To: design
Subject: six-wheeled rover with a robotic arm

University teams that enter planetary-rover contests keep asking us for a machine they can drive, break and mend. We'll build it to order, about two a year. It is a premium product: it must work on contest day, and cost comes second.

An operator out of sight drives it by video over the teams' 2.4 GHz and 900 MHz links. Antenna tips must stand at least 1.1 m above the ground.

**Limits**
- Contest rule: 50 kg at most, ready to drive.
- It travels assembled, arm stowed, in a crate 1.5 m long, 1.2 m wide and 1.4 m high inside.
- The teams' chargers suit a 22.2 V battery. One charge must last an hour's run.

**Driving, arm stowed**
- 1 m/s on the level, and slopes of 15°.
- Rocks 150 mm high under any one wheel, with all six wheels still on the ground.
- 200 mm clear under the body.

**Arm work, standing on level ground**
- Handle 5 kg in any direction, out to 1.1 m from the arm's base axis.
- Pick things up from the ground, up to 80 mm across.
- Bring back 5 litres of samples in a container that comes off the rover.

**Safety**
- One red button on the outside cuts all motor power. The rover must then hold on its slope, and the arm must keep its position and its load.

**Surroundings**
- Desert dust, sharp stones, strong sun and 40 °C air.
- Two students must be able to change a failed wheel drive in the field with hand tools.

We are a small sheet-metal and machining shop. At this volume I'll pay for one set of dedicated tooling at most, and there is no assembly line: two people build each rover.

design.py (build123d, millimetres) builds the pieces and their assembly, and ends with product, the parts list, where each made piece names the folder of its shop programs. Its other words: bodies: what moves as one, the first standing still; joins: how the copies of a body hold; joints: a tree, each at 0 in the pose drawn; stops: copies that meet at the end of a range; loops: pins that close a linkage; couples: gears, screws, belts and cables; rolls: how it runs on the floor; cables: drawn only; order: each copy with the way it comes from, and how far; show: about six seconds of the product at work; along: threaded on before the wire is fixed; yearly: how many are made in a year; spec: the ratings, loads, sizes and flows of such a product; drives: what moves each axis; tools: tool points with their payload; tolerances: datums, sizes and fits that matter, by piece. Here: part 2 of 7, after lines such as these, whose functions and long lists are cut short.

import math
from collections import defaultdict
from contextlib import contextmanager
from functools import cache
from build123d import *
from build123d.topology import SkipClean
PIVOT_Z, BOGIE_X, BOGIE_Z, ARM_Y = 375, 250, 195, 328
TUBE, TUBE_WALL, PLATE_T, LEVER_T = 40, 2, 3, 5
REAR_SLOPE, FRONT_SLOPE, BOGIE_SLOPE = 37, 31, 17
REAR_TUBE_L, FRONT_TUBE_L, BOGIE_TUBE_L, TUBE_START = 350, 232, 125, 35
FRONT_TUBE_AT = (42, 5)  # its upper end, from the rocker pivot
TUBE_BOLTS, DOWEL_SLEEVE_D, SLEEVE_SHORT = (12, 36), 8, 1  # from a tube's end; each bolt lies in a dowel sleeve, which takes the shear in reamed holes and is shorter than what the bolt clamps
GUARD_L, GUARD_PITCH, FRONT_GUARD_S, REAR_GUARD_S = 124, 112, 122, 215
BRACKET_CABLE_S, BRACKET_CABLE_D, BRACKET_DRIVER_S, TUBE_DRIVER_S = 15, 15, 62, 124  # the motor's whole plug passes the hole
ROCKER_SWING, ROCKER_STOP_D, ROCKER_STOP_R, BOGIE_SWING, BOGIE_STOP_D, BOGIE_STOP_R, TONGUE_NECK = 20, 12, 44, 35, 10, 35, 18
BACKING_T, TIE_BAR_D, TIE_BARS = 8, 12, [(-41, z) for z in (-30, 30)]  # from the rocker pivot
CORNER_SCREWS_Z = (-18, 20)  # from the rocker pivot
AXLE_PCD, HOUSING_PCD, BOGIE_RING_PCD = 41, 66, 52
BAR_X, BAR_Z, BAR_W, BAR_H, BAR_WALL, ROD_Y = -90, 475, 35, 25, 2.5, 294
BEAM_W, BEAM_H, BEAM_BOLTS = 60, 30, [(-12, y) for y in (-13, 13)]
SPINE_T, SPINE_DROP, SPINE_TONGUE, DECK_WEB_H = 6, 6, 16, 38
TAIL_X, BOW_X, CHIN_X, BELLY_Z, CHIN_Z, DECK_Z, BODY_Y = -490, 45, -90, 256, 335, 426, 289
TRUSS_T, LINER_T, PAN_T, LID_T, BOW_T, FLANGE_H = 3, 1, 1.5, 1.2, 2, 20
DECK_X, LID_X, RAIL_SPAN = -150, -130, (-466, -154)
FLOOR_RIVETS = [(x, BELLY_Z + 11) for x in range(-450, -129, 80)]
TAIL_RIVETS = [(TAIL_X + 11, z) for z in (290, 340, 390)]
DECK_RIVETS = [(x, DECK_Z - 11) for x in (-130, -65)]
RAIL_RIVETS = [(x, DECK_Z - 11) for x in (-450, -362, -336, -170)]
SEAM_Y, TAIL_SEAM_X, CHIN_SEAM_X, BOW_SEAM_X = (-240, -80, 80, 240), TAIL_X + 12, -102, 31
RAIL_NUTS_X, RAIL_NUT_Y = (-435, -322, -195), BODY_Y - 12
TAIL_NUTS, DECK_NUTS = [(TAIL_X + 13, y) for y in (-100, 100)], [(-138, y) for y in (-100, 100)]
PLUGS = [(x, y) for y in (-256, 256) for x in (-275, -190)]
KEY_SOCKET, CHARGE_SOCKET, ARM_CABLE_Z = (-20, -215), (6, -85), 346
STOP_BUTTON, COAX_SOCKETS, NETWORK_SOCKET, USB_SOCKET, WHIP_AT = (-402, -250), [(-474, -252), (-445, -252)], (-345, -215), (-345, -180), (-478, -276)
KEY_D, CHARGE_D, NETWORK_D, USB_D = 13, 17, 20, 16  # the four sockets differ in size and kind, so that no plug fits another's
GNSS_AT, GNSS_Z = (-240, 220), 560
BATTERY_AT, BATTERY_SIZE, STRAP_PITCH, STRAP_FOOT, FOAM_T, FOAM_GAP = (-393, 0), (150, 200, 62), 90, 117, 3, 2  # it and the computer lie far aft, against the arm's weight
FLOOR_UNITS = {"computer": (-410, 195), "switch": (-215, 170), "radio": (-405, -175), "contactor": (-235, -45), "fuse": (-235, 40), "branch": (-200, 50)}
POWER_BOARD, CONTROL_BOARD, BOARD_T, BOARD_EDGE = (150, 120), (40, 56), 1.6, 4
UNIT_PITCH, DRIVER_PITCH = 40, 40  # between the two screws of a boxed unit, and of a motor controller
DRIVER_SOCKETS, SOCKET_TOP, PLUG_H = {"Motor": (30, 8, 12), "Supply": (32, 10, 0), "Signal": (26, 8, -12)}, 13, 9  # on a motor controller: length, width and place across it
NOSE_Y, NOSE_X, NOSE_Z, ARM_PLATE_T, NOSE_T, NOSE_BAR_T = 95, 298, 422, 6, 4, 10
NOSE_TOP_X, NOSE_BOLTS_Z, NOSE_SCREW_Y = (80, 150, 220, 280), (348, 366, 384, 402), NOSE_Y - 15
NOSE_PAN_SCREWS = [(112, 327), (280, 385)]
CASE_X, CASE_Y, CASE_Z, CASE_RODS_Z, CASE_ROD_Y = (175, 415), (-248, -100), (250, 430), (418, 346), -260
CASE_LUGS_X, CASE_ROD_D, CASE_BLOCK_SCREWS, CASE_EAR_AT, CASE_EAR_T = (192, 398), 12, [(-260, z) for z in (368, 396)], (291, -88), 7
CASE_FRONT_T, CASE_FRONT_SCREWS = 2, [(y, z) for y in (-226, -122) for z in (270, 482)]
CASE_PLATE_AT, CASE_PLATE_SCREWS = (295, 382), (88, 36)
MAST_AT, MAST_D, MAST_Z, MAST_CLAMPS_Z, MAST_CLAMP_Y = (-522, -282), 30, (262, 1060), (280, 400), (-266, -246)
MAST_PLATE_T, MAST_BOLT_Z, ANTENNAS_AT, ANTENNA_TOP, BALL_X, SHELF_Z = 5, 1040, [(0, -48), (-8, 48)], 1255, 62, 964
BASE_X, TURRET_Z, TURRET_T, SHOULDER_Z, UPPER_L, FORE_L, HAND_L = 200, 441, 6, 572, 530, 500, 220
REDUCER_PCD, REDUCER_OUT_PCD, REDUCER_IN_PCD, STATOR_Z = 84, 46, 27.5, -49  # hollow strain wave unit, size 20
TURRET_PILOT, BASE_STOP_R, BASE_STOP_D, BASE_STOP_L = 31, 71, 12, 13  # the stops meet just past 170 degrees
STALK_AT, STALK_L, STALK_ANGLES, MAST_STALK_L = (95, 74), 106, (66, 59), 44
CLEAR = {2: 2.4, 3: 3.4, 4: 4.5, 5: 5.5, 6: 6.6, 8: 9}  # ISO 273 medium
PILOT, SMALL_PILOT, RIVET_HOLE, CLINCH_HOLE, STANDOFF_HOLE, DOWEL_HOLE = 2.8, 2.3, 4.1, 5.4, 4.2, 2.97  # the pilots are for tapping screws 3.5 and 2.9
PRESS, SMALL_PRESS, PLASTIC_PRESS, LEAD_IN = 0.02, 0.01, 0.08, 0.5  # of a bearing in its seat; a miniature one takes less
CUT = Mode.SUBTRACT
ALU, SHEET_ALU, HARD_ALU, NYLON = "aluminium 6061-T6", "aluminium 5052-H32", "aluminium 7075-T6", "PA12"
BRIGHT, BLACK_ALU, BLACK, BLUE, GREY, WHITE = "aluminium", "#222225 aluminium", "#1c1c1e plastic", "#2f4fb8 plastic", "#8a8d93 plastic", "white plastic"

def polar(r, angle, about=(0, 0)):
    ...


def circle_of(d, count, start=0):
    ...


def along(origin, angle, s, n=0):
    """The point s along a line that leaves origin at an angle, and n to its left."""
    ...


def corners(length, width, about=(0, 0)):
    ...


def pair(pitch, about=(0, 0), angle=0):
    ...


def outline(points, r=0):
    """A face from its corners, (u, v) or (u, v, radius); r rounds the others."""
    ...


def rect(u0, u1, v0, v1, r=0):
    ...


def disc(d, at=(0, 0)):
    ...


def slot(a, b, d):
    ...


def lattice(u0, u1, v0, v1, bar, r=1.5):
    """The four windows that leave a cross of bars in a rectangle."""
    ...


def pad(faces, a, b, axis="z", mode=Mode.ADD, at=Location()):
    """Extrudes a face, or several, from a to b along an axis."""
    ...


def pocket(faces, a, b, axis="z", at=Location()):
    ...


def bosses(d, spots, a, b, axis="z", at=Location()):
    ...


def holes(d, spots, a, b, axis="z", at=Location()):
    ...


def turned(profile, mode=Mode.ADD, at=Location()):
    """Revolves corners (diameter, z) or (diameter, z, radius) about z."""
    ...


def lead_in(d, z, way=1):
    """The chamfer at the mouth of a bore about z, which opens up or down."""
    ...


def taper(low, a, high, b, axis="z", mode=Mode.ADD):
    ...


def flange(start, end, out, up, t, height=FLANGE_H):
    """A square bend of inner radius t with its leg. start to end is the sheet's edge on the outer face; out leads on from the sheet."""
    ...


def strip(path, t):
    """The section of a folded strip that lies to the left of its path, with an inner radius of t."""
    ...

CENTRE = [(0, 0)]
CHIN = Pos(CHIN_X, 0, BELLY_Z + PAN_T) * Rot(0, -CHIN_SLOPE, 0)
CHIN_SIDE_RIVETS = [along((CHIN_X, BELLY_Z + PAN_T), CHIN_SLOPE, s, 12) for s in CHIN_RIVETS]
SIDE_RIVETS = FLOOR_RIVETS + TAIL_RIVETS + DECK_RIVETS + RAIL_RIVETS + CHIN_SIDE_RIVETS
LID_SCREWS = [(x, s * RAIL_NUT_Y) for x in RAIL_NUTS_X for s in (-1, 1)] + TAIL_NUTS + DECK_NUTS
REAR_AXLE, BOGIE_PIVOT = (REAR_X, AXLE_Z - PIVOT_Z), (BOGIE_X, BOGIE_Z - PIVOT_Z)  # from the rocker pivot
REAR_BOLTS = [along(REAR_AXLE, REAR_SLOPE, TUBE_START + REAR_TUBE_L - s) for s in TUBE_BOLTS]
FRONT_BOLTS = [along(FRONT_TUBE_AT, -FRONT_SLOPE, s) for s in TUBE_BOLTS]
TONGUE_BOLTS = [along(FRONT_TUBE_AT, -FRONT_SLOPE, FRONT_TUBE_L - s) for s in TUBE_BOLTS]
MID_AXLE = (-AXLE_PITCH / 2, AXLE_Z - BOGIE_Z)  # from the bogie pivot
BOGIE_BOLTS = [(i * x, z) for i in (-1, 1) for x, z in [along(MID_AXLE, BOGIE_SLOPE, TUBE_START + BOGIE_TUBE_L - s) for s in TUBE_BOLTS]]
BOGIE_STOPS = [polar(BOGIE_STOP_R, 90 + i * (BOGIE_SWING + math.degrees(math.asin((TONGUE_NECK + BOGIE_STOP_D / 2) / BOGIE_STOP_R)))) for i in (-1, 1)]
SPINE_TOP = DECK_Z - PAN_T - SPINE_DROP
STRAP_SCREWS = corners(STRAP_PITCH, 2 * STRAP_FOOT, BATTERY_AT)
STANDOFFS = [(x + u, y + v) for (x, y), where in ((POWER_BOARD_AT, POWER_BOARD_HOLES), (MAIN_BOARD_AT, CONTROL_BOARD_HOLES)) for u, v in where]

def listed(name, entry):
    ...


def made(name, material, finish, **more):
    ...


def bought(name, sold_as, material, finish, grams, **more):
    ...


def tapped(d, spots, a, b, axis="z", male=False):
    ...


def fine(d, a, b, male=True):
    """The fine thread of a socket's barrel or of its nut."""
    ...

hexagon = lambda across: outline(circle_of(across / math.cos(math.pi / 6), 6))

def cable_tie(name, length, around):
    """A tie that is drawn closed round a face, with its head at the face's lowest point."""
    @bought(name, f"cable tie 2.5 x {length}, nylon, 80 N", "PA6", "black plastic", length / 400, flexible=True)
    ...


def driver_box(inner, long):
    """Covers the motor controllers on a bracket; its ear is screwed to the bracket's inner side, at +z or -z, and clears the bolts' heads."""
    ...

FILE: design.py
@made("Front driver box right", NYLON, BLACK)
def make_front_driver_box_right():
    return driver_box(1, True)


@made("Front driver box left", NYLON, BLACK)
def make_front_driver_box_left():
    return driver_box(-1, True)


@made("Rear driver box right", NYLON, BLACK)
def make_rear_driver_box_right():
    return driver_box(-1, False)


@made("Rear driver box left", NYLON, BLACK)
def make_rear_driver_box_left():
    return driver_box(1, False)


def socket_face(kind, wall=0):
    """The outline of a controller's socket; one corner of its opening is cut off as a key."""
    length, width, y = DRIVER_SOCKETS[kind]
    l, w = length / 2 - wall, width / 2 - wall
    return outline([(-l, y - w), (l, y - w), (l, y + w - 2), (l - 2, y + w), (-l, y + w)]) if wall else rect(-l, l, y - w, y + w)


@bought("Motor controller", "brushless motor controller 15 to 30 V, 20 A, CAN, enable input, brake output regulated to 12 V, on a heat spreader", "aluminium, FR4", "#1f7a45 plastic", 32)
def make_motor_controller():
    with BuildPart() as p:
        pad(rect(-24, 24, -17, 17, 3), 0, 2)
        pad(rect(-16, 16, -16, 16, 1), 2, 8)
        pad([socket_face(kind) for kind in DRIVER_SOCKETS], 8, SOCKET_TOP)
        pocket([socket_face(kind, 1.2) for kind in DRIVER_SOCKETS], SOCKET_TOP - 4, SOCKET_TOP)
        holes(CLEAR[3], pair(DRIVER_PITCH), 0, 2)
    return p.part


@cache
def driver_plug(kind):
    ways = {"Motor": "three phases of 20 A, Hall lines and brake", "Supply": "20 A in and out", "Signal": "CAN and enable in and out, encoder"}[kind]

    @bought(f"{kind} plug", f"keyed angle plug, {ways}; hood {PLUG_H} high, with outlets at its ends and top", "PA6", "#d9b92c plastic" if kind == "Supply" else BLACK, 4)
    def make():
        with BuildPart() as p:
            pad(socket_face(kind), SOCKET_TOP, SOCKET_TOP + PLUG_H)
            pad(socket_face(kind, 1.2), SOCKET_TOP - 3.5, SOCKET_TOP)
        return p.part
    return make


make_box_tie = cable_tie("Box tie", 100, outline([(-6, -4), (6, -4), (6, 4, 2), (-6, 4, 2)]))


# ---------------------------------------------------------------- rockers, bogies and differential

def arm_tube(length, guard=None, driver=None):
    h, w = TUBE / 2, TUBE / 2 - TUBE_WALL
    with BuildPart() as p:
        pad(rect(-h, h, -h, h), 0, length, "x")
        pocket(rect(-w, w, -w, w), 0, length, "x")
        holes(DOWEL_SLEEVE_D, [(x, 0) for s in TUBE_BOLTS for x in (s, length - s)], -h, h)
        if guard:
            holes(PILOT, pair(GUARD_PITCH, (guard, 0)), -h, h)
        if driver:
            holes(SMALL_PILOT, pair(DRIVER_PITCH, (driver, 0)), w, h, "y")
    return p.part


@made("Rear rocker tube", ALU, BRIGHT)
def make_rear_rocker_tube():
    return arm_tube(REAR_TUBE_L, guard=REAR_GUARD_S)


@made("Front rocker tube", ALU, BRIGHT)
def make_front_rocker_tube():
    return arm_tube(FRONT_TUBE_L, guard=FRONT_GUARD_S)


@made("Bogie tube", ALU, BRIGHT)
def make_bogie_tube():
    return arm_tube(BOGIE_TUBE_L, driver=TUBE_DRIVER_S - TUBE_START)


def rocker_plate(t):
    front, rear = lambda n: along(FRONT_TUBE_AT, -FRONT_SLOPE, 52, n), lambda n: along(REAR_AXLE, REAR_SLOPE, TUBE_START + REAR_TUBE_L - 52, n)
    pad(outline([(-26, 38, 20), (*rear(20), 5), (*rear(-20), 5), (-33, -13, 3), (-22, -38, 22), (22, -38, 22), (34, -14, 3), (*front(-20), 5), (*front(20), 5), (26, 38, 20)]), 0, t)
    holes(DOWEL_SLEEVE_D, REAR_BOLTS + FRONT_BOLTS, 0, t)
    holes(CLEAR[5], circle_of(AXLE_PCD, 4, 45), 0, t)
    holes(30.2, CENTRE, 0, t)


@made("Rocker plate", ALU, BRIGHT)
def make_rocker_plate():
    with BuildPart() as p:
        rocker_plate(PLATE_T)
        holes(8.5, pair(54, angle=90), 0, PLATE_T)
    return p.part


@made("Rocker lever", ALU, BRIGHT)
def make_rocker_lever():
    top, end = BAR_Z - PIVOT_Z, lambda i, r: (*along((0, 0), 90 + i * ROCKER_SWING, ROCKER_STOP_R + r, i * ROCKER_STOP_D / 2), 2)
    with BuildPart() as p:
        rocker_plate(LEVER_T)
        pad(outline([(-34, 27), (34, 27), (9, top + 11, 9), (-9, top + 11, 9)]), 0, LEVER_T)
        pocket(outline([end(-1, -7), end(-1, 5), (0, 80, 3), end(1, 5), end(1, -7)]), 0, LEVER_T)  # the window's ends meet the stop sleeve
        holes(8.2, [(0, top)], 0, LEVER_T)
    return p.part


@made("Rocker axle", HARD_ALU, "#55575a aluminium")
def make_rocker_axle():
    h = TUBE / 2
    with BuildPart() as p:  # journal for two 6005 bearings
        turned([(0, -75.5), (24, -75.5), (25, -75), (25, -29), (30, -29), (30, -h), (51, -h), (52, 0.5 - h), (52, h - 0.5), (51, h), (30, h), (30, h + 2), (27, h + 2), (27, -10), (0, -10)])
        for s in (-1, 1):
            holes(5, circle_of(AXLE_PCD, 4, 45), s * h, s * (h - 15))
        holes(8, CENTRE, -75.5, -52)
    return p.part


@made("Pivot housing", ALU, BRIGHT)
def make_pivot_housing():
    seat = 47 - PRESS
    with BuildPart() as p:  # z = 0 lies on the side truss; seats for two 6005 bearings
        turned([(48, -42), (55, -42), (56, -41.5), (56, 0), (75, 0), (75, 3.5), (74, 4), (55, 4), (53, 6), (49, 6), (seat, 5), (seat, -6), (42, -6), (42, -29), (seat, -29), (seat, -41.5)])
        holes(CLEAR[5], circle_of(HOUSING_PCD, 4, 45), 0, 4)
    return p.part


def backing_edge(g=0, top=ROCKER_STOP_R + 5.2):
    """The backing plate's outline, grown by g."""
    rear, front, half = TIE_BARS[0][0] - 8.5 - g, BOW_X - BOW_T + g, 39 + g
    return outline([(rear, -half, 8), (front, -half, 14), (front, half, 10), (9 + g, half, 2), (9 + g, top, 3), (-9 - g, top, 3), (-9 - g, half, 2), (rear, half, 8)])


@made("Backing plate", ALU, BRIGHT)
def make_backing_plate():  # its front edge is screwed to the bow, which takes the yaw of a skid turn
    with BuildPart() as p:
        pad(backing_edge(), 0, BACKING_T)
        holes(56.3, CENTRE, 0, BACKING_T)
        holes(5, circle_of(HOUSING_PCD, 4, 45), 0, BACKING_T)
        holes(6, [(0, ROCKER_STOP_R)], 0, BACKING_T)
        holes(CLEAR[6], TIE_BARS, 0, BACKING_T)
        holes(4, [(z, BACKING_T / 2) for z in CORNER_SCREWS_Z], BOW_X - BOW_T - 11, BOW_X - BOW_T, "x")
    return p.part


TIE_BAR_Y = BODY_Y + LINER_T - BACKING_T
WALL_Y, CORNER_SCREWS = BODY_Y + LINER_T + TRUSS_T, [(s * (TIE_BAR_Y + BACKING_T / 2), PIVOT_Z + z) for s in (-1, 1) for z in CORNER_SCREWS_Z]


@made("Tie bar", ALU, BRIGHT)
def make_tie_bar():
    """Two of them join the rocker pivots across the body, and keep the side trusses from bending."""
    with BuildPart() as p:
        bosses(TIE_BAR_D, CENTRE, -TIE_BAR_Y, TIE_BAR_Y)
        for s in (-1, 1):
            holes(6, CENTRE, s * TIE_BAR_Y, s * (TIE_BAR_Y - 14))
    return p.part


@made("Bearing spacer", ALU, BRIGHT)
def make_bearing_spacer():
    with BuildPart() as p:
        turned([(26, 0), (30, 0), (30, 23), (26, 23)])
    return p.part


TONGUE_W = TUBE - 2 * TUBE_WALL - 0.4


@made("Tongue", ALU, BRIGHT)
def make_tongue():
    """Carries the bogie's pin at the front end of the rocker; its flanks meet the bogie's stops."""
    start, w = (FRONT_TUBE_AT[0] - BOGIE_PIVOT[0], FRONT_TUBE_AT[1] - BOGIE_PIVOT[1]), TONGUE_W / 2
    edge = lambda x, n: (x, start[1] - (x - start[0]) * math.tan(math.radians(FRONT_SLOPE)) + n / math.cos(math.radians(FRONT_SLOPE)))
    end = lambda n: along(start, -FRONT_SLOPE, FRONT_TUBE_L - 46, n)
    with BuildPart() as p:
        pad(outline([(-TONGUE_NECK, -TONGUE_NECK, TONGUE_NECK), (TONGUE_NECK, -TONGUE_NECK, TONGUE_NECK), (*edge(TONGUE_NECK, w), 10), (*end(w), 3), (*end(-w), 3), (*edge(-TONGUE_NECK, 7 - w), 7)]), -w, w)
        holes(20, CENTRE, -w, w)
        for way in (-1, 1):
            lead_in(20, way * w, way)
        holes(DOWEL_SLEEVE_D, [(x - BOGIE_PIVOT[0], z - BOGIE_PIVOT[1]) for x, z in TONGUE_BOLTS], -w, w)
        holes(20, [(-1, 38)], -w, w)
    return p.part


@made("Bogie plate", ALU, BRIGHT)
def make_bogie_plate():
    end = lambda n: along(MID_AXLE, BOGIE_SLOPE, TUBE_START + BOGIE_TUBE_L - 50, n)
    half = [(-16, 33, 25), (*end(20), 5), (*end(-20), 5), (-32, -19, 8), (-16, -33, 20)]
    with BuildPart() as p:
        pad(outline(half + [(-x, z, r) for x, z, r in half[::-1]]), 0, PLATE_T)
        holes(45.2, CENTRE, 0, PLATE_T)
        holes(3, circle_of(BOGIE_RING_PCD, 8, 22.5), 0, PLATE_T)
        holes(DOWEL_SLEEVE_D, BOGIE_BOLTS, 0, PLATE_T)
        holes(CLEAR[5], BOGIE_STOPS, 0, PLATE_T)
    return p.part


@made("Bogie bearing ring", ALU, BLACK_ALU)
def make_bogie_bearing_ring():
    with BuildPart() as p:  # z = 0 lies on the bogie plate; seat for a 6004 bearing
        turned([(42.6, -3), (45, -3), (45, 0), (58, 0), (58, 6), (57, 7), (45, 7), (44, 10), (37, 10), (37, 8), (42 - PRESS, 8), (42 - PRESS, -2.7)])
        holes(CLEAR[3], circle_of(BOGIE_RING_PCD, 8, 22.5), 0, 7)
    return p.part


@made("Bogie pin", HARD_ALU, BRIGHT)
def make_bogie_pin():
    with BuildPart() as p:
        turned([(0, -30.5), (19, -30.5), (19.98, -30), (19.98, 31), (26, 31), (26, 33), (24, 34), (13, 34), (13, 30), (0, 30)])
        holes(8, CENTRE, -30.5, -8)
    return p.part


@made("Cable guard", NYLON, BLACK)
def make_cable_guard():
    h, l = TUBE / 2, GUARD_L / 2
    with BuildPart() as p:
        pad(outline([(-h, h), (h, h), (h, -h), (h + 2, -h), (h + 2, h + 2.5), (-h, h + 2.5)]), -l, l, "x")
        for x in (-l + 8, -12, l - 32):
            pad(outline([(h + 2, h), (h + 10, h), (h + 19, 9), (h + 19, -9), (h + 10, -h), (h + 2, -h)]), x, x + 24, "x")
        holes(14.6, [(h + 9.3, 0)], -l, l, "x")
        holes(3.8, pair(GUARD_PITCH), h, h + 2.5)
    return p.part


SLEEVE_N = TUBE / 2 + 6.5  # of the red sleeve where it is tied to the rocker
make_rocker_tie = cable_tie("Rocker tie", 200, outline([(-TUBE / 2, -TUBE / 2), (TUBE / 2, -TUBE / 2), (TUBE / 2, TUBE / 2), (0, SLEEVE_N + 8.2, 6.5), (-TUBE / 2, TUBE / 2)]))


def label(length, width, screws=()):
    with BuildPart() as p:
        pad(rect(-length / 2, length / 2, -width / 2, width / 2, 2), 0, 1)
        if screws:
            holes(3.2, screws, 0, 1)
    return p.part


@made("Rocker name plate", "ABS", WHITE)
def make_rocker_name_plate():
    return label(100, 34)


@made("Differential bar", ALU, BRIGHT)
def make_differential_bar():
    w, h, end = BAR_W / 2, BAR_H / 2, ROD_Y + 10
    with BuildPart() as p:
        pad(rect(-w, w, -h, h), -end, end, "y")
        pocket(rect(BAR_WALL - w, w - BAR_WALL, BAR_WALL - h, h - BAR_WALL), -end, end, "y")
        holes(20, CENTRE, -h, h)
        holes(8.2, pair(2 * ROD_Y, angle=90), -h, h)
        holes(PILOT, pair(52, angle=90), h - BAR_WALL, h)
        pocket([rect(s * (ROD_Y - 14), s * (end + 9), BAR_WALL - h, h - BAR_WALL, 5) for s in (-1, 1)], -w, w, "x")  # forks
    return p.part


@made("Pivot beam", ALU, BRIGHT)
def make_pivot_beam():
    w, rear, toe = BEAM_W / 2, BAR_X - 32, 6
    with BuildPart() as p:
        pad(outline([(rear, 0), (toe, 0), (toe - BEAM_H * math.tan(math.radians(60)), BEAM_H), (rear, BEAM_H)]), -w, w, "y")
        pocket(rect(3 - w, w - 3, 3, BEAM_H - 3), rear, toe, "x")
        holes(16, [(BAR_X, 0)], 0, BEAM_H)
        holes(CLEAR[5], BEAM_BOLTS, 0, 3)
    return p.part


@made("Deck spine", ALU, BRIGHT)
def make_deck_spine():
    """Carries the pitch moment of the differential's axle to the deck's web and the bow."""
    w = SPINE_TONGUE / 2
    half = [(DECK_X - 3, w), (DECK_X + 4, w), (BAR_X - 10, 20), (0, 20), (BOW_SEAM_X + 8, w)]
    with BuildPart() as p:
        pad(outline(half + [(x, -y) for x, y in half[::-1]], 2), 0, SPINE_T)
        holes(CLEAR[8], [(BAR_X, 0)], 0, SPINE_T)
        holes(5, [*BEAM_BOLTS, (BOW_SEAM_X, 0)], 0, SPINE_T)
    return p.part


@made("Bar axle", "stainless steel 303", "stainless steel")
def make_bar_axle():
    seat, top = BAR_Z - BAR_H / 2 - 2.1 - DECK_Z, BAR_Z + BAR_H / 2 + 2.1 - DECK_Z
    with BuildPart() as p:
        turned([(0, 0.3), (15, 0.3), (15.96, 0.8), (15.96, BEAM_H), (28, BEAM_H), (28, seat), (15.95, seat), (15.95, top - 0.5), (15, top), (0, top)])
        holes(8, CENTRE, 0.3, 22)
        holes(8, CENTRE, top - 22, top)
    return p.part


@bought("Flanged bush", "sintered bronze flanged bush 16 x 20 x 8, flange 24 x 2", "sintered bronze", "bronze", 8)
def make_flanged_bush():
    with BuildPart() as p:
        turned([(16, -6), (20, -6), (20, 0), (24, 0), (24, 2), (16, 2)])
    return p.part


@made("Bar cap", NYLON, "#22337f plastic")
def make_bar_cap():
    with BuildPart() as p:
        turned([(34, 0), (78, 0), (78, 3), (64, 14, 4), (0, 14), (0, 11), (34, 11)])
        holes(3.8, pair(52, angle=90), 0, 14)
        holes(7.5, pair(52, angle=90), 4, 14)
    return p.part


ROD_END, ROD_END_L = "ball joint head SI 8, ISO 12240-4 series K, tapped M8", 36


@bought("Rod end", ROD_END, "steel", "zinc steel", 36, threads=tapped(8, CENTRE, ROD_END_L, ROD_END_L - 16, "x"))
def make_rod_end():
    with BuildPart() as p:
        bosses(22, CENTRE, -4.5, 4.5)
        fillet(p.edges().filter_by(GeomType.CIRCLE), 1.3)
        bosses(12.5, CENTRE, 12, ROD_END_L, "x")
        pad(rect(5, 13, -4, 4), -3, 3)
        pad(hexagon(14), ROD_END_L - 5, ROD_END_L, "x")
        holes(8, CENTRE, ROD_END_L - 16, ROD_END_L, "x")
        Sphere(7.97, mode=CUT)
    return p.part


@bought("Rod end ball", ROD_END, "bearing steel", "chrome", 10)
def make_rod_end_ball():
    with BuildPart() as p:
        Sphere(7.94)
        Box(16, 16, 12, mode=Mode.INTERSECT)
        holes(8, CENTRE, -6, 6)
    return p.part


@listed("Tie stud", {"bought": "ROD M8x45"})
def make_tie_stud():
    with BuildPart() as p:
        bosses(8, CENTRE, -45, 0)
    return p.part


# ---------------------------------------------------------------- body

def side_sheet(t):
    pad(outline([(TAIL_X, BELLY_Z), (CHIN_X, BELLY_Z), (BOW_X - BOW_T, CHIN_Z - 2), (BOW_X - BOW_T, DECK_Z), (TAIL_X, DECK_Z)], 3), 0, t)
    holes(RIVET_HOLE, SIDE_RIVETS, 0, t)


@made("Side truss", ALU, "#b5aea6 aluminium")
def make_side_truss():
    with BuildPart() as p:
        side_sheet(TRUSS_T)
        for d, where in ((56.2, CENTRE), (CLEAR[5], circle_of(HOUSING_PCD, 4, 45)), (CLEAR[6], [*TIE_BARS, (0, ROCKER_STOP_R)])):
            holes(d, [(x, z + PIVOT_Z) for x, z in where], 0, TRUSS_T)
        pocket([outline(w, 4) for w in ([(-434, 408), (-424, 398), (-343, 364), (-236, 364), (-150, 400), (-144, 408), (-323, 408), (-328, 403), (-370, 403), (-375, 408)],
                                        [(-471, 404), (-471, 279), (-341, 331), (-341, 355)],
                                        [(-440, 276), (-140, 276), (-238, 319), (-330, 319)], [(-230, 355), (-230, 331), (-160, 301), (-52, 372), (-52, 404), (-110, 406)],
                                        [(-134, 296), (-90, 281), (-34, 312), (-30, 322), (-60, 346)])], 0, TRUSS_T)
    return p.part


@made("Side liner", "ABS", "#262322 plastic")
def make_side_liner():
    with BuildPart() as p:
        side_sheet(LINER_T)
        pocket(Pos(0, PIVOT_Z) * backing_edge(0.4, 60), 0, LINER_T)  # the backing plate bears on the truss itself
        pocket(rect(0, BOW_X, PIVOT_Z, DECK_Z), 0, LINER_T)
    return p.part


@made("Side name plate", "ABS", "#27357f plastic")
def make_side_name_plate():
    with BuildPart() as p:
        pad(outline([(-422, 402), (-342, 367), (-237, 367), (-155, 402)], 1), 0, 1)
    return p.part


@made("Floor", SHEET_ALU, BRIGHT)
def make_floor():
    t, y, z = PAN_T, BODY_Y - 2 * PAN_T, (BELLY_Z, BELLY_Z + PAN_T)
    with BuildPart() as p:
        pad(rect(TAIL_X + 2, CHIN_X - 2, -y, y), *z)
        for s in (-1, 1):
            flange((TAIL_X + 24, s * y, BELLY_Z), (CHIN_X - 24, s * y, BELLY_Z), (0, s, 0), (0, 0, 1), t)
        holes(RIVET_HOLE, FLOOR_RIVETS, -BODY_Y, BODY_Y, "y")
        holes(RIVET_HOLE, [(x, v) for x in (TAIL_SEAM_X, CHIN_SEAM_X) for v in SEAM_Y], *z)
        holes(CLEAR[4], [q for at in FLOOR_UNITS.values() for q in pair(UNIT_PITCH, at, 90)], *z)
        holes(CLINCH_HOLE, STRAP_SCREWS, *z)
        holes(STANDOFF_HOLE, STANDOFFS, *z)
    return p.part


@made("Rear wall", SHEET_ALU, BRIGHT)
def make_rear_wall():
    t, y = PAN_T, BODY_Y - 2 * PAN_T
    low, high = BELLY_Z + 3 * t, DECK_Z - 2 * t
    with BuildPart() as p:
        pad(rect(-y, y, low, high), TAIL_X, TAIL_X + t, "x")
        for s in (-1, 1):
            flange((TAIL_X, s * y, low + 4), (TAIL_X, s * y, high - 4), (0, s, 0), (1, 0, 0), t)
        flange((TAIL_X, 4 - y, low), (TAIL_X, y - 4, low), (0, 0, -1), (1, 0, 0), t)
        flange((TAIL_X, 56 - y, high), (TAIL_X, y - 56, high), (0, 0, 1), (1, 0, 0), t, 22)
        holes(RIVET_HOLE, TAIL_RIVETS, -BODY_Y, BODY_Y, "y")
        holes(RIVET_HOLE, [(TAIL_SEAM_X, v) for v in SEAM_Y], BELLY_Z, low)
        holes(CLINCH_HOLE, TAIL_NUTS, high, DECK_Z)
        holes(3.8, [(v, z) for v in MAST_CLAMP_Y for z in MAST_CLAMPS_Z], TAIL_X, TAIL_X + t, "x")
        pocket(rect(-50, 120, 277, 403, 12), TAIL_X, TAIL_X + t, "x")  # the name plate closes it
    return p.part


@made("Mast plate", ALU, BRIGHT)
def make_mast_plate():  # backs the rear wall behind the mast's clamps
    (a, b), (low, high) = MAST_CLAMP_Y, MAST_CLAMPS_Z
    with BuildPart() as p:
        pad(rect(3.5 - BODY_Y, b + 10, low - 18, high + 12, 3), 0, MAST_PLATE_T)
        pocket(rect(a - 4, b - 2, low + 16, high - 16, 5), 0, MAST_PLATE_T)
        holes(3.8, [(y, z) for y in MAST_CLAMP_Y for z in MAST_CLAMPS_Z], 0, MAST_PLATE_T)
    return p.part


@made("Rear name plate", "ABS", WHITE)
def make_rear_name_plate():
    return label(190, 150)


BOW_WINDOWS, CHIN_WINDOWS = (112, 238), ((-262, -100), (-84, 84), (100, 262))


@made("Bow", SHEET_ALU, BRIGHT)
def make_bow():
    t, y, top, lap = BOW_T, BODY_Y - 2 * BOW_T, DECK_Z - PAN_T, BELLY_Z + PAN_T
    with BuildPart() as p:
        pad(strip([(CHIN_X - 22, lap), (CHIN_X, lap), (BOW_X, CHIN_Z), (BOW_X, top), (BOW_X - 24, top)], t), -y, y, "y")
        pad(rect(-WALL_Y, WALL_Y, CHIN_Z + 3, top - 4.5), BOW_X - t, BOW_X, "x")  # closes the corners
        holes(CLEAR[4], CORNER_SCREWS, BOW_X - t, BOW_X, "x")
        for s in (-1, 1):
            flange((CHIN * Pos(14, s * y, 0)).position, (CHIN * Pos(120, s * y, 0)).position, (0, s, 0), Plane(CHIN).z_dir, t)
            pocket(lattice(*sorted(s * v for v in BOW_WINDOWS), 349, 412, 8), BOW_X - t, BOW_X, "x")
        pocket([w for a, b in CHIN_WINDOWS for w in lattice(18, 138, a, b, 12)], 0, t, at=CHIN)
        holes(RIVET_HOLE, CHIN_SIDE_RIVETS, -BODY_Y, BODY_Y, "y")
        holes(RIVET_HOLE, [(CHIN_SEAM_X, v) for v in SEAM_Y], lap, lap + t)
        holes(RIVET_HOLE, [(BOW_SEAM_X, v) for v in SEAM_Y], top - t, top)
        holes(CLEAR[5], [(BOW_SEAM_X, 0)], top - t, top)
        holes(CLEAR[5], [(s * NOSE_SCREW_Y, z) for s in (-1, 1) for z in NOSE_BOLTS_Z], BOW_X - t, BOW_X, "x")
        holes(3.8, CASE_BLOCK_SCREWS, BOW_X - t, BOW_X, "x")
        holes(20, [(0, ARM_CABLE_Z + 6)], BOW_X - t, BOW_X, "x")  # the arm's cables
    return p.part


@made("Bow liner", "ABS", "#262322 plastic")
def make_bow_liner():
    return label(BOW_WINDOWS[1] - BOW_WINDOWS[0] + 12, 73)


@made("Chin liner", "ABS", "#262322 plastic")
def make_chin_liner():
    return label(132, 540)

@made("Deck", SHEET_ALU, BRIGHT)
def make_deck():
    t, y, z = PAN_T, BODY_Y - 2 * PAN_T, (DECK_Z - PAN_T, DECK_Z)
    with BuildPart() as p:
        pad(rect(DECK_X + 2 * t, BOW_X, -y, y), *z)
        pad(rect(-48, BOW_X, -BODY_Y, BODY_Y), *z)
        for s in (-1, 1):
            flange((DECK_X + 7, s * y, DECK_Z), (-50, s * y, DECK_Z), (0, s, 0), (0, 0, -1), t)
        flange((DECK_X + 2 * t, 4 - y, DECK_Z), (DECK_X + 2 * t, y - 4, DECK_Z), (-1, 0, 0), (0, 0, -1), t, DECK_WEB_H)
        pocket(rect(-SPINE_TONGUE / 2 - 0.3, SPINE_TONGUE / 2 + 0.3, SPINE_TOP - SPINE_T, SPINE_TOP + 0.3), DECK_X, DECK_X + t, "x")
        holes(RIVET_HOLE, DECK_RIVETS, -BODY_Y, BODY_Y, "y")
        holes(RIVET_HOLE, [(BOW_SEAM_X, v) for v in SEAM_Y], *z)
        holes(CLINCH_HOLE, DECK_NUTS, *z)
        holes(CLEAR[8], [(BAR_X, 0)], *z)
        holes(CLEAR[5], [*BEAM_BOLTS, (BOW_SEAM_X, 0)], *z)
        holes(KEY_D + 0.3, [KEY_SOCKET], *z)
        holes(CHARGE_D + 0.3, [CHARGE_SOCKET], *z)
    return p.part


def top_rail(s):
    """An angle with its corner on the x axis."""
    with BuildPart() as p:
        pad(outline([(0, 0), (s * 20, 0), (s * 20, 2), (s * 2, 2), (s * 2, 20), (0, 20)]), *RAIL_SPAN, "x")
        holes(RIVET_HOLE, [(x, DECK_Z - z) for x, z in RAIL_RIVETS], 0, s * 2, "y")
        holes(CLINCH_HOLE, [(x, s * (BODY_Y - RAIL_NUT_Y)) for x in RAIL_NUTS_X], 0, 2)
    return p.part


@made("Top rail right", ALU, BRIGHT)
def make_top_rail_right():
    return top_rail(-1)


@made("Top rail left", ALU, BRIGHT)
def make_top_rail_left():
    return top_rail(1)


@made("Lid", SHEET_ALU, BLACK_ALU)
def make_lid():
    with BuildPart() as p:
        pad(rect(TAIL_X, LID_X, -BODY_Y - 1, BODY_Y + 1, 4), 0, LID_T)
        holes(CLEAR[4], LID_SCREWS, 0, LID_T)
        holes(21.3, PLUGS, 0, LID_T)
        holes(NETWORK_D + 0.3, [NETWORK_SOCKET], 0, LID_T)
        holes(USB_D + 0.3, [USB_SOCKET], 0, LID_T)
        holes(8.3, [WHIP_AT], 0, LID_T)
        holes(16.3, COAX_SOCKETS, 0, LID_T)
        holes(22.3, [STOP_BUTTON], 0, LID_T)
        holes(3.8, [polar(19, a, GNSS_AT) for a in (0, 120, 240)], 0, LID_T)
        holes(12, [GNSS_AT], 0, LID_T)
    return p.part


NOSE_EDGE = [(NOSE_X, 378), (190, 327), (100, 310), (BOW_X + 2 * NOSE_T, CHIN_Z)]


def nose_cheek(s):
    t, top, y = NOSE_T, NOSE_Z - ARM_PLATE_T, s * NOSE_Y
    with BuildPart() as p:
        pad(outline([(BOW_X + 2 * t, top - 2 * t), (NOSE_X, top - 2 * t), *[(*q, 8) for q in NOSE_EDGE[:3]], NOSE_EDGE[3]]), y, y - s * t, "y")
        flange((BOW_X + 18, y, top - 2 * t), (NOSE_X, y, top - 2 * t), (0, 0, 1), (0, -s, 0), t, 25)
        flange((BOW_X + 2 * t, y, CHIN_Z + 5), (BOW_X + 2 * t, y, top - 2 * t - 0.5), (-1, 0, 0), (0, -s, 0), t, 25)
        pocket([outline([(82, 398), (82, 336), (102, 336), (170, 398)], 5), outline([(130, 334), (186, 344), (270, 388), (270, 398), (198, 398)], 4)], y, y - s * t, "y")
        holes(CLEAR[5], [(x, s * NOSE_SCREW_Y) for x in NOSE_TOP_X], top - t, top)
        holes(CLEAR[5], [(s * NOSE_SCREW_Y, z) for z in NOSE_BOLTS_Z], BOW_X, BOW_X + t, "x")
        holes(3.8, NOSE_PAN_SCREWS, y, y - s * t, "y")
    return p.part


@made("Nose cheek right", SHEET_ALU, BRIGHT)
def make_nose_cheek_right():
    return nose_cheek(-1)


@made("Nose cheek left", SHEET_ALU, BRIGHT)
def make_nose_cheek_left():
    return nose_cheek(1)


@made("Nose panel", "ABS", "#262322 plastic")
def make_nose_panel():
    with BuildPart() as p:
        pad(outline([(70, 406), (274, 406), (274, 387), (188, 339), (130, 331), (70, 333)], 2), 0, 1)
    return p.part


@made("Nose name plate", "ABS", WHITE)
def make_nose_name_plate():
    with BuildPart() as p:
        pad(outline([(80, 396), (236, 396), (134, 339), (80, 339)], 1), 0, 1)
    return p.part


@made("Nose bar", ALU, BRIGHT)
def make_nose_bar():  # backs the bow behind a cheek's bolts, from fold to fold
    with BuildPart() as p:
        pad(rect(-10, 10, 0, NOSE_BAR_T), CHIN_Z + 3, DECK_Z - 6)
        holes(CLEAR[5], [(0, z) for z in NOSE_BOLTS_Z], 0, NOSE_BAR_T, "y")
    return p.part


@made("Nose pan", NYLON, BLACK)
def make_nose_pan():
    y, top = NOSE_Y - NOSE_T, NOSE_Z - ARM_PLATE_T - 2 * NOSE_T
    with BuildPart() as p:
        pad(outline([(BOW_X + 14, top), (NOSE_X, top), *NOSE_EDGE[:3], (BOW_X + 14, CHIN_Z - 3)]), -y, y, "y")
        pocket(outline([(BOW_X, top), (NOSE_X - 1.6, top), (NOSE_X - 1.6, 379), (189.5, 328.6), (100.3, 311.7), (BOW_X, CHIN_Z + 5)]), 1.6 - y, y - 1.6, "y")
        lips = [rect(BOW_X + 0.5, BOW_X + 15, CHIN_Z - 3, CHIN_Z - 1), rect(NOSE_X - 1.6, NOSE_X, top - 1, NOSE_Z - ARM_PLATE_T - 0.5)]
        pad(lips, 25.5 - NOSE_Y, NOSE_Y - 25.5, "y")  # they keep dust from J1's drive
        for s in (-1, 1):
            bosses(9, NOSE_PAN_SCREWS, s * y, s * (y - 12), "y")
            holes(PILOT, NOSE_PAN_SCREWS, s * y, s * (y - 12), "y")
    return p.part


BASE_DRIVER_AT = (105, 0)


@made("Arm plate", ALU, BRIGHT)
def make_arm_plate():
    t = ARM_PLATE_T
    with BuildPart() as p:
        pad(rect(BOW_X + 1 - BASE_X, NOSE_X - BASE_X, -NOSE_Y, NOSE_Y, 5), -t, 0)
        holes(74.1, CENTRE, -t, 0)
        lead_in(74.1, 0)
        holes(CLEAR[3], circle_of(REDUCER_PCD, 12), -t, 0)
        holes(5, [(x - BASE_X, s * NOSE_SCREW_Y) for x in NOSE_TOP_X for s in (-1, 1)], -t, 0)
        holes(4, [(CASE_EAR_AT[0] - BASE_X, CASE_EAR_AT[1])], -t, 0)
        holes(6, [(-BASE_STOP_R, 0)], -t, 0)
        holes(3, pair(DRIVER_PITCH, (BASE_DRIVER_AT[0] - BASE_X, 0), 90), -t, 0)
    return p.part


# ---------------------------------------------------------------- sample case

@made("Case block", NYLON, BLACK)
def make_case_block():
    with BuildPart() as p:
        pad(rect(CASE_ROD_Y - 20, CASE_ROD_Y + 14, CHIN_Z + 1, DECK_Z + 2, 3), BOW_X, BOW_X + 34, "x")
        holes(CASE_ROD_D + 0.2, [(CASE_ROD_Y, z) for z in CASE_RODS_Z], BOW_X + 3, BOW_X + 34, "x")
        holes(PILOT, CASE_BLOCK_SCREWS, BOW_X, BOW_X + 16, "x")
        pocket(rect(BOW_X + 18, BOW_X + 30, 360, 404, 2), CASE_ROD_Y - 24, CASE_ROD_Y + 8, "y")
    return p.part


@made("Case rod", ALU, BLACK_ALU)
def make_case_rod():
    with BuildPart() as p:
        turned([(CASE_ROD_D - 3, 0), (CASE_ROD_D, 0), (CASE_ROD_D, CASE_X[1] - BOW_X - 3), (CASE_ROD_D - 3, CASE_X[1] - BOW_X - 3)])
    return p.part


@made("Sample case", NYLON, GREY)
def make_sample_case():
    (x0, x1), (y0, y1), (z0, z1) = CASE_X, CASE_Y, CASE_Z
    with BuildPart() as p:
        pad(rect(x0, x1, y0, y1, 3), z0, z1)
        pocket(rect(x0 + 1.6, x1 - 3, y0 + 1.6, y1 - 1.6, 2), z0 + 1.6, z1)
        pad([outline([(x - 4, y0 + 0.5), (x - 2, y0 - 3), (x + 2, y0 - 3), (x + 4, y0 + 0.5)]) for x in range(x0 + 8, x1 - 4, 16)], z0, z1)
        pad(rect(242, 348, 356, 408, 3), y0, y0 - 4, "y")
        holes(SMALL_PILOT, corners(*CASE_PLATE_SCREWS, CASE_PLATE_AT), y0 + 1.6, y0 - 4, "y")
        for z in CASE_RODS_Z:
            lug = outline([(y0, z - 14), (y0, z + 12), (CASE_ROD_Y - 6, z + 12), (CASE_ROD_Y - 12, z + 6), (CASE_ROD_Y - 12, z - 8), (CASE_ROD_Y - 6, z - 14)])
            for x in CASE_LUGS_X:
                pad(lug, x - 16, x + 16, "x")
            pad(rect(CASE_ROD_Y - 3.5, y0, z - 8, z + 8), *CASE_LUGS_X, "x")  # a sleeve, open at its side, guides the case from lug to lug
            holes(CASE_ROD_D + 0.3, [(CASE_ROD_Y, z)], x0, x1, "x")
            taper(disc(CASE_ROD_D + 6, (CASE_ROD_Y, z)), CASE_LUGS_X[0] - 16, disc(CASE_ROD_D + 0.3, (CASE_ROD_Y, z)), CASE_LUGS_X[0] - 10, "x", CUT)  # finds the rod
            holes(5, [(x, z) for x in CASE_LUGS_X], CASE_ROD_Y - 12, CASE_ROD_Y, "y")
        x, y = CASE_EAR_AT  # this ear rests on the arm plate
        pad(rect(x - 24, x + 24, z1 - 36, z1, 2), y1, y1 + 4, "y")
        pad(outline([(x - 16, y1), (x + 16, y1), (x + 7, y + 7, 3), (x - 7, y + 7, 3)]), NOSE_Z, NOSE_Z + CASE_EAR_T)
        holes(CLEAR[4], [CASE_EAR_AT], NOSE_Z, NOSE_Z + CASE_EAR_T)
        pad(rect(y0 - 4, y1 + 2, z0 - 2, z1, 2), x1, x1 + 7, "x")  # the frame that the front stands in
        pocket(rect(y0 + 6, y1 - 8, z0 + 8, z1 - 8, 1), x1 + CASE_FRONT_T + 0.4, x1 + 7, "x")
        pocket(rect(y0 + 1, y1 - 3, z0 + 4, z1), x1, x1 + CASE_FRONT_T + 0.4, "x")
        bosses(9, CASE_FRONT_SCREWS[::2], x1 - 12, x1, "x")
        holes(PILOT, CASE_FRONT_SCREWS[::2], x1 - 12, x1, "x")
    return p.part


@made("Case name plate", "ABS", WHITE)
def make_case_name_plate():
    return label(100, 48, corners(*CASE_PLATE_SCREWS))


@made("Case front", ALU, BLACK_ALU)
def make_case_front():
    with BuildPart() as p:
        pad(rect(CASE_Y[0] + 1.5, CASE_Y[1] - 3.5, CASE_Z[0] + 4.5, 492, 2), 0, CASE_FRONT_T)
        holes(3.8, CASE_FRONT_SCREWS, 0, CASE_FRONT_T)
    return p.part


@made("Case handle", NYLON, BLACK)
def make_case_handle():
    (a, z), (b, _) = CASE_FRONT_SCREWS[1::2]
    with BuildPart() as p:
        pad(outline([(a - 6, z - 8), (a + 6, z - 8), (a + 6, 528, 6), (b - 6, 528, 6), (b - 6, z - 8), (b + 6, z - 8), (b + 6, 540, 14), (a - 6, 540, 14)]), -12, 0)
        holes(PILOT, CASE_FRONT_SCREWS[1::2], -12, 0)
    return p.part


# ---------------------------------------------------------------- mast, antennas and cameras

@bought("Mast plug", "rubber end plug for a 30 x 1.5 tube", "rubber EPDM", "black rubber", 4.8)
def make_mast_plug():  # 0.6 larger than the bore
    with BuildPart() as p:
        turned([(0, -3), (MAST_D, -3, 1.5), (MAST_D, 0), (MAST_D - 2.4, 0), (MAST_D - 2.4, 10), (MAST_D - 4, 12), (MAST_D - 6.5, 12), (MAST_D - 6.5, 0), (0, 0)])
    return p.part


@made("Mast", ALU, "#cfc8cc aluminium")
def make_mast():
    with BuildPart() as p:
        turned([(MAST_D - 3, MAST_Z[0]), (MAST_D, MAST_Z[0]), (MAST_D, MAST_Z[1]), (MAST_D - 3, MAST_Z[1])])
        holes(CLEAR[4], [(0, MAST_BOLT_Z)], -MAST_D, MAST_D, "y")
    return p.part


@made("Mast clamp", NYLON, BLACK)
def make_mast_clamp():
    wall, ys = TAIL_X - MAST_AT[0], [y - MAST_AT[1] for y in MAST_CLAMP_Y]
    with BuildPart() as p:
        pad([disc(42), outline([(0, -18), (wall, -2), (wall, ys[1] + 7), (wall - 14, ys[1] + 7), (0, 18)]), rect(-33, -15, -8, 8, 2)], -11, 11)
        holes(MAST_D, CENTRE, -11, 11)
        pocket(rect(-33, 0, -1, 1), -11, 11)
        holes(CLEAR[4], [(-26, 0)], -8, 8, "y")
        holes(PILOT, [(y, 0) for y in ys], wall - 13, wall, "x")
    return p.part


BALL_SCREWS, HEAD_CLAMP_Z = pair(50, (BALL_X, 0), 90), (974, 998)


@made("Mast head", NYLON, BLACK)
def make_mast_head():
    top = MAST_Z[1] + 4
    with BuildPart() as p:
        pad(rect(-21, 21, -21, 21, 6), MAST_BOLT_Z - 16, top)
        pad(rect(-19, 19, -19, 19, 8), SHELF_Z, top)
        pad(outline([(-21, -21), (24, -21), (BALL_X - 10, -32), (BALL_X + 26, -32), (BALL_X + 26, 32), (BALL_X - 10, 32), (24, 21), (-21, 21)], 4), SHELF_Z, SHELF_Z + 5)
        for y in (-15, 11):
            pad(outline([(18, SHELF_Z + 4), (BALL_X + 24, SHELF_Z + 4), (18, SHELF_Z + 44)]), y, y + 4, "y")
        for x, y in ANTENNAS_AT:
            pad([disc(34, (x, y)), rect(x - 10, x + 12, *sorted((math.copysign(15, y), y)))], 990, 1022)
        pad(rect(-33, -15, -8, 8, 2), SHELF_Z, HEAD_CLAMP_Z[1] + 7)
        pocket(rect(-33, 0, -1, 1), SHELF_Z, HEAD_CLAMP_Z[1] + 14)
        holes(CLEAR[4], [(-26, z) for z in HEAD_CLAMP_Z], -8, 8, "y")
        holes(24.2, ANTENNAS_AT, 994, 1022)
        holes(16.3, ANTENNAS_AT, 990, 994)
        pad(slot((10, top - 4), (18, top + 8), 16), 0, 8, "y")
        holes(CLEAR[4], [(18, top + 8)], 0, 8, "y")
        holes(MAST_D + 0.3, CENTRE, SHELF_Z, MAST_Z[1])
        holes(CLEAR[4], [(0, MAST_BOLT_Z)], -21, 21, "y")
        holes(CLEAR[4], BALL_SCREWS, SHELF_Z, SHELF_Z + 5)
    return p.part


def upright_rod():
    """An antenna that radiates above the mast's top."""
    with BuildPart() as p:
        turned([(0, 976), (16, 976), (16, 994), (24, 994), (24, 1070), (20, 1072), (20, 1234), (24, 1234), (24, ANTENNA_TOP, 4), (0, ANTENNA_TOP)])
    return p.part


@bought("Video antenna", "omnidirectional antenna 2.4 GHz 5 dBi, N socket", "glass fibre, brass", WHITE, 130, threads=fine(16, 976, 994))
def make_video_antenna():
    return upright_rod()


@bought("Rod antenna", "omnidirectional antenna 900 MHz 5 dBi, N socket", "glass fibre, brass", WHITE, 150, threads=fine(16, 976, 994))
def make_rod_antenna():
    return upright_rod()


BALL_CAMERA, BALL_DROP = "pan and tilt network camera 12 V 6 W, fed through its Ethernet cable", 69


@bought("Ball camera", BALL_CAMERA, "ABS", WHITE, 270, threads=tapped(4, pair(50, angle=90), 0, -8))
def make_ball_camera():
    with BuildPart() as p:
        turned([(0, 0), (72, 0, 2), (72, -5), (71, -5.5), (72, -6), (72, -27, 3), (58, -27), (58, -46), (0, -46)])
        with Locations((0, 0, -BALL_DROP)):
            Sphere(39, rotation=(0, 0, 180))
        pocket(rect(-17, 17, -BALL_DROP - 33, -BALL_DROP + 24, 12), 10, 45, "x")
        holes(4, pair(50, angle=90), -8, 0)
    return p.part


@bought("Ball camera face", BALL_CAMERA, "PC", "black glossy plastic", 30)
def make_ball_camera_face():
    with BuildPart() as p:
        with Locations((0, 0, -BALL_DROP)):
            Sphere(39, rotation=(0, 0, 180))
        pad(rect(-17, 17, -BALL_DROP - 33, -BALL_DROP + 24, 12), 10, 45, "x", Mode.INTERSECT)
        holes(13, [(0, -BALL_DROP)], 36, 45, "x")
    return p.part


CAMERA = "wide-angle USB camera 5 V 1.5 W in a case with a lug"


@bought("Camera", CAMERA, "ABS", BLACK, 55)
def make_camera():
    with BuildPart() as p:
        pad(rect(11, 35, -13, 13, 4), -32, 32, "y")
        pad(slot((0, 0), (12, 0), 16), -8, 0, "y")
        holes(CLEAR[4], CENTRE, -8, 0, "y")
        pocket(rect(-28, 28, -8.5, 8.5, 3), 34, 35, "x")
    return p.part


@bought("Camera window", CAMERA, "glass", "#4a3a3a glossy plastic", 5)
def make_camera_window():
    with BuildPart() as p:
        pad(rect(-28, 28, -8.5, 8.5, 3), 34, 35.4, "x")
        holes(8, pair(30), 34.8, 35.4, "x")
    return p.part


def stalk_link(length):
    """Half-lapped at both ends; a bolt clamps each lap."""
    with BuildPart() as p:
        pad(slot((0, 0), (length, 0), 16), -8, 8, "y")
        pocket(rect(-9, 11, -9, 9), 0, 8, "y")
        pocket(rect(length - 11, length + 9, -9, 9), -8, 0, "y")
        holes(CLEAR[4], [(0, 0), (length, 0)], -8, 8, "y")
        for s in (-1, 1):
            pocket(slot((19, 0), (length - 19, 0), 7), 5 * s, 8 * s, "y")
    return p.part


@made("Stalk link", NYLON, BLACK)
def make_stalk_link():
    return stalk_link(STALK_L)


@made("Mast camera link", NYLON, BLACK)
def make_mast_camera_link():
    return stalk_link(MAST_STALK_L)


GNSS = "GNSS survey antenna 140 mm, 5 V, M8 mount"
GNSS_POST_H = GNSS_Z - DECK_Z - LID_T


@made("Antenna post", NYLON, BLACK)
def make_antenna_post():
    with BuildPart() as p:
        turned([(20, 0), (48, 0), (48, 11), (30, 16), (30, GNSS_POST_H), (CLEAR[8], GNSS_POST_H), (CLEAR[8], GNSS_POST_H - 6), (20, GNSS_POST_H - 6)])
        holes(PILOT, circle_of(38, 3), 0, 12)
        holes(7, [(0, GNSS_POST_H - 45)], -15, 0, "x")
    return p.part


@bought("GNSS antenna base", GNSS, "aluminium", "#d8442e paint", 200, threads=tapped(8, CENTRE, 0, 14))
def make_gnss_antenna_base():
    with BuildPart() as p:
        turned([(8, 0), (44, 0), (60, 8), (132, 17), (140, 19), (140, 24), (0, 24), (0, 14), (8, 14)])
        bosses(12, [(-40, 0)], -4, 14)
    return p.part


@bought("GNSS antenna dome", GNSS, "ASA", WHITE, 90)
def make_gnss_antenna_dome():
    with BuildPart() as p:
        turned([(0, 24), (136, 24), (130, 31, 8), (60, 45, 120), (0, 45)])
    return p.part


# ---------------------------------------------------------------- electrics

BUTTON = "emergency stop button 22 mm, latching, 1 NC, 24 V 6 A"


@bought("Panel socket", "circular panel socket SP21, 5 pins, 30 A, IP68, with the plug's coupling ring and a tethered dust cap", "PA6", "#4f7fd8 plastic", 26, threads=fine(21, -14, 0) + fine(22, 21, 12, False))
def make_panel_socket():
    with BuildPart() as p:
        turned([(0, -14), (21, -14), (21, 0), (28, 0), (28, 4), (26, 4), (26, 7), (30, 7), (30, 21), (22, 21), (22, 12), (0, 12)])
        holes(3, circle_of(31, 10), 9, 21)
        pad(rect(12, 30, -2, 2), 0, 1.5)
        turned([(0, 0), (26, 0, 1), (26, 9), (22, 9), (22, 2), (0, 2)], at=Pos(41, 0, 0))
    return p.part


@bought("Plug body", "circular plug SP21, 5 pins, 30 A, IP68", "PA6", BLACK, 18, threads=fine(22, 13, 21) + fine(19, 50, 57))
def make_plug_body():
    with BuildPart() as p:
        turned([(0, 13), (22, 13), (22, 21), (26, 21), (25, 40), (21, 50), (19, 50), (19, 57), (0, 57)])
    return p.part


@bought("Plug gland", "gland nut of a plug SP21, for a 12 mm cable", "PA6", "#4f7fd8 plastic", 6, threads=fine(19, 50, 58, False))
def make_plug_gland():
    with BuildPart() as p:
        turned([(19, 50), (26, 50), (26, 66, 3), (12.6, 66), (12.6, 58), (19, 58)])
        holes(3, circle_of(27.5, 6), 50, 66)
    return p.part


def capped_socket(d):
    with BuildPart() as p:
        turned([(0, -12), (d, -12), (d, 0), (d + 7, 0), (d + 7, 3), (d + 4, 3), (d + 4, 5), (d + 8, 5), (d + 8, 14, 2), (0, 14)])
    return p.part


@bought("Charging socket", "circular panel socket SP17, 2 recessed female contacts, 10 A, IP68, with its dust cap", "PA6", "#4f7fd8 plastic", 14, threads=fine(CHARGE_D, -12, 0))
def make_charging_socket():
    return capped_socket(CHARGE_D)


@bought("Network socket", "sealed RJ45 bulkhead socket M20, IP67, with the cap nut of its plug", "PA6", "#4f7fd8 plastic", 18, threads=fine(NETWORK_D, -12, 0))
def make_network_socket():
    return capped_socket(NETWORK_D)


@bought("USB socket", "sealed USB-C bulkhead socket M16, IP67, with the cap nut of its plug", "PA6", "#4f7fd8 plastic", 12, threads=fine(USB_D, -12, 0))
def make_usb_socket():
    return capped_socket(USB_D)


@bought("Key socket", "circular panel socket SP13, 2 recessed female contacts, 5 A, IP68", "PA6", "#4f7fd8 plastic", 7, threads=fine(KEY_D, -12, 0) + fine(KEY_D, 4, 10))
def make_key_socket():
    with BuildPart() as p:
        turned([(0, -12), (KEY_D, -12), (KEY_D, 0), (KEY_D + 6, 0), (KEY_D + 6, 3), (KEY_D, 3), (KEY_D, 10), (0, 10)])
    return p.part


@bought("Key plug", "shorting plug SP13, its 2 pins bridged, 5 A, IP68, with coupling ring", "PA6", "#4f7fd8 plastic", 6, threads=fine(KEY_D, 4, 10, False))
def make_key_plug():
    """The safety key: only with it in are the contactor's coil and the enable line fed."""
    with BuildPart() as p:
        turned([(KEY_D, 4), (KEY_D + 7, 4), (KEY_D + 7, 17, 2), (0, 17), (0, 10), (KEY_D, 10)])
        holes(2.5, circle_of(KEY_D + 8, 8), 6, 17)
    return p.part


@bought("Coax socket", "N bulkhead socket with its plug, 50 ohm", "brass", "nickel", 35, threads=fine(16, -12, 0))
def make_coax_socket():
    with BuildPart() as p:
        turned([(0, -12), (16, -12), (16, 0), (20, 0), (20, 4), (16, 4), (16, 10), (19, 10), (19, 26), (11, 28), (11, 38), (0, 38)])
    return p.part


@bought("Whip antenna", "hinged whip antenna 868 MHz with its bulkhead socket", "TPE, brass", BLACK, 28, threads=fine(8, -9, 0))
def make_whip_antenna():
    with BuildPart() as p:
        turned([(0, -9), (8, -9), (8, 0), (11, 0), (11, 12), (9, 12), (9, 34), (0, 34)])
        bosses(8, [(0, 29)], 0, 27, "x")
        turned([(0, 23), (10, 23), (10, 75), (7.5, 80), (6, 182, 2), (0, 182)], at=Pos(27, 0, 0))
    return p.part


@cache
def panel_nut(d):
    @bought(f"Panel nut {d}", f"panel nut M{d} x 1", "brass", "nickel", round(d / 4.3, 1), threads=fine(d, 0, 4, False))
    def make():
        with BuildPart() as p:
            pad(hexagon(d + 3), 0, 4)
            holes(d, CENTRE, 0, 4)
        return p.part
    return make


@bought("Stop button base", BUTTON, "PA6", "#e8d23c plastic", 45, threads=fine(22, -12, 0))
def make_stop_button_base():
    with BuildPart() as p:
        turned([(0, -40), (20, -40), (20, -12), (22, -12), (22, 0), (29, 0), (29, 18), (16.2, 18), (16.2, 4), (0, 4)])
    return p.part


@bought("Stop button head", BUTTON, "PA6", "#d8323a plastic", 12)
def make_stop_button_head():
    with BuildPart() as p:
        turned([(0, 8), (16, 8), (16, 22), (28, 22), (28, 28), (36, 30), (36, 35), (20, 39, 25), (0, 39)])
    return p.part


@bought("Battery", "lithium-ion battery 6S, 22.2 V 20 Ah, 100 A, with protection board and thermistor", "lithium cells", "#2a55a8 plastic", 2450)
def make_battery():
    l, w, h = BATTERY_SIZE
    with BuildPart() as p:
        pad(rect(-l / 2, l / 2, 0, h, 3), -w / 2, w / 2, "y")
        pad(rect(-12, 12, 40, 52, 2), l / 2, l / 2 + 14, "x")
    return p.part


@made("Battery strap", SHEET_ALU, BRIGHT)
def make_battery_strap():
    l, h = BATTERY_SIZE[1] / 2 + 0.5, BATTERY_SIZE[2] + FOAM_GAP
    with BuildPart() as p:
        pad(strip([(-STRAP_FOOT - 8, 0), (-l, 0), (-l, h), (l, h), (l, 0), (STRAP_FOOT + 8, 0)], PAN_T), -10, 10, "y")
        holes(CLEAR[4], pair(2 * STRAP_FOOT), 0, PAN_T)
    return p.part


@bought("Battery pad", "self-adhesive foam rubber strip 20 x 3", "EPDM foam", "black rubber", 1.7)
def make_battery_pad():  # squeezed by a third
    with BuildPart() as p:
        pad(rect(-90, 90, -10, 10), -FOAM_T, 0)
    return p.part


def boxed_unit(length, width, height, fins=0, studs=0, sockets=0):
    """A bought unit with two M4 threads in its foot."""
    with BuildPart() as p:
        pad(rect(-length / 2, length / 2, -width / 2, width / 2, 4), 0, height)
        holes(4, pair(UNIT_PITCH, angle=90), 0, 9)
        if fins:
            pocket([rect(-length / 2, length / 2, y - 3, y + 3) for y in range(-5 * (fins - 1), 5 * fins, 10)], height - 10, height)
        if studs:
            bosses(8, pair(studs, angle=90), height, height + 12)
        if sockets:
            pocket([rect(y - 7, y + 7, 10, 21) for y in range(-9 * (sockets - 1), 9 * sockets, 18)], length / 2 - 12, length / 2, "x")
    return p.part


FOOT_THREADS = tapped(4, pair(UNIT_PITCH, angle=90), 0, 9)


@bought("Computer", "fanless computer 12 V 25 W, Ethernet, USB, CAN, with GNSS receiver and inertial sensor", "aluminium", BLACK_ALU, 520, threads=FOOT_THREADS)
def make_computer():
    return boxed_unit(110, 105, 50, fins=9, sockets=4)


@bought("Network switch", "Ethernet switch, 5 ports with passive 12 V feed, 12 V 3 W", "steel", "#3c4654 paint", 170, threads=FOOT_THREADS)
def make_network_switch():
    return boxed_unit(70, 100, 28, sockets=5)


@bought("Radio", "radio modem 2.4 GHz and 900 MHz, 12 V 8 W", "aluminium", "#d0d0d0 paint", 200, threads=FOOT_THREADS)
def make_radio():
    return boxed_unit(100, 70, 30, sockets=2)


@bought("Contactor", "DC contactor 100 A, coil 24 V 3 W with suppressor", "PBT", BLACK, 190, threads=FOOT_THREADS)
def make_contactor():
    return boxed_unit(42, 54, 50, studs=24)


@bought("Main fuse", "MIDI fuse 100 A 58 V in its holder", "PA6", "#b03028 plastic", 45, threads=FOOT_THREADS)
def make_main_fuse():
    return boxed_unit(26, 62, 18, studs=30)


@bought("Branch fuses", "two-way blade fuse holder with a common stud, fuses 2 A and 10 A", "PA6", BLACK, 30, threads=FOOT_THREADS)
def make_branch_fuses():
    return boxed_unit(24, 52, 26)


def bare_board(size, screws, pegs=()):
    with BuildPart() as p:
        pad(rect(-size[0] / 2, size[0] / 2, -size[1] / 2, size[1] / 2), 0, BOARD_T)
        holes(3.2, screws, 0, BOARD_T)
        if pegs:
            holes(2.4, pegs, 0, BOARD_T)
    return p.part
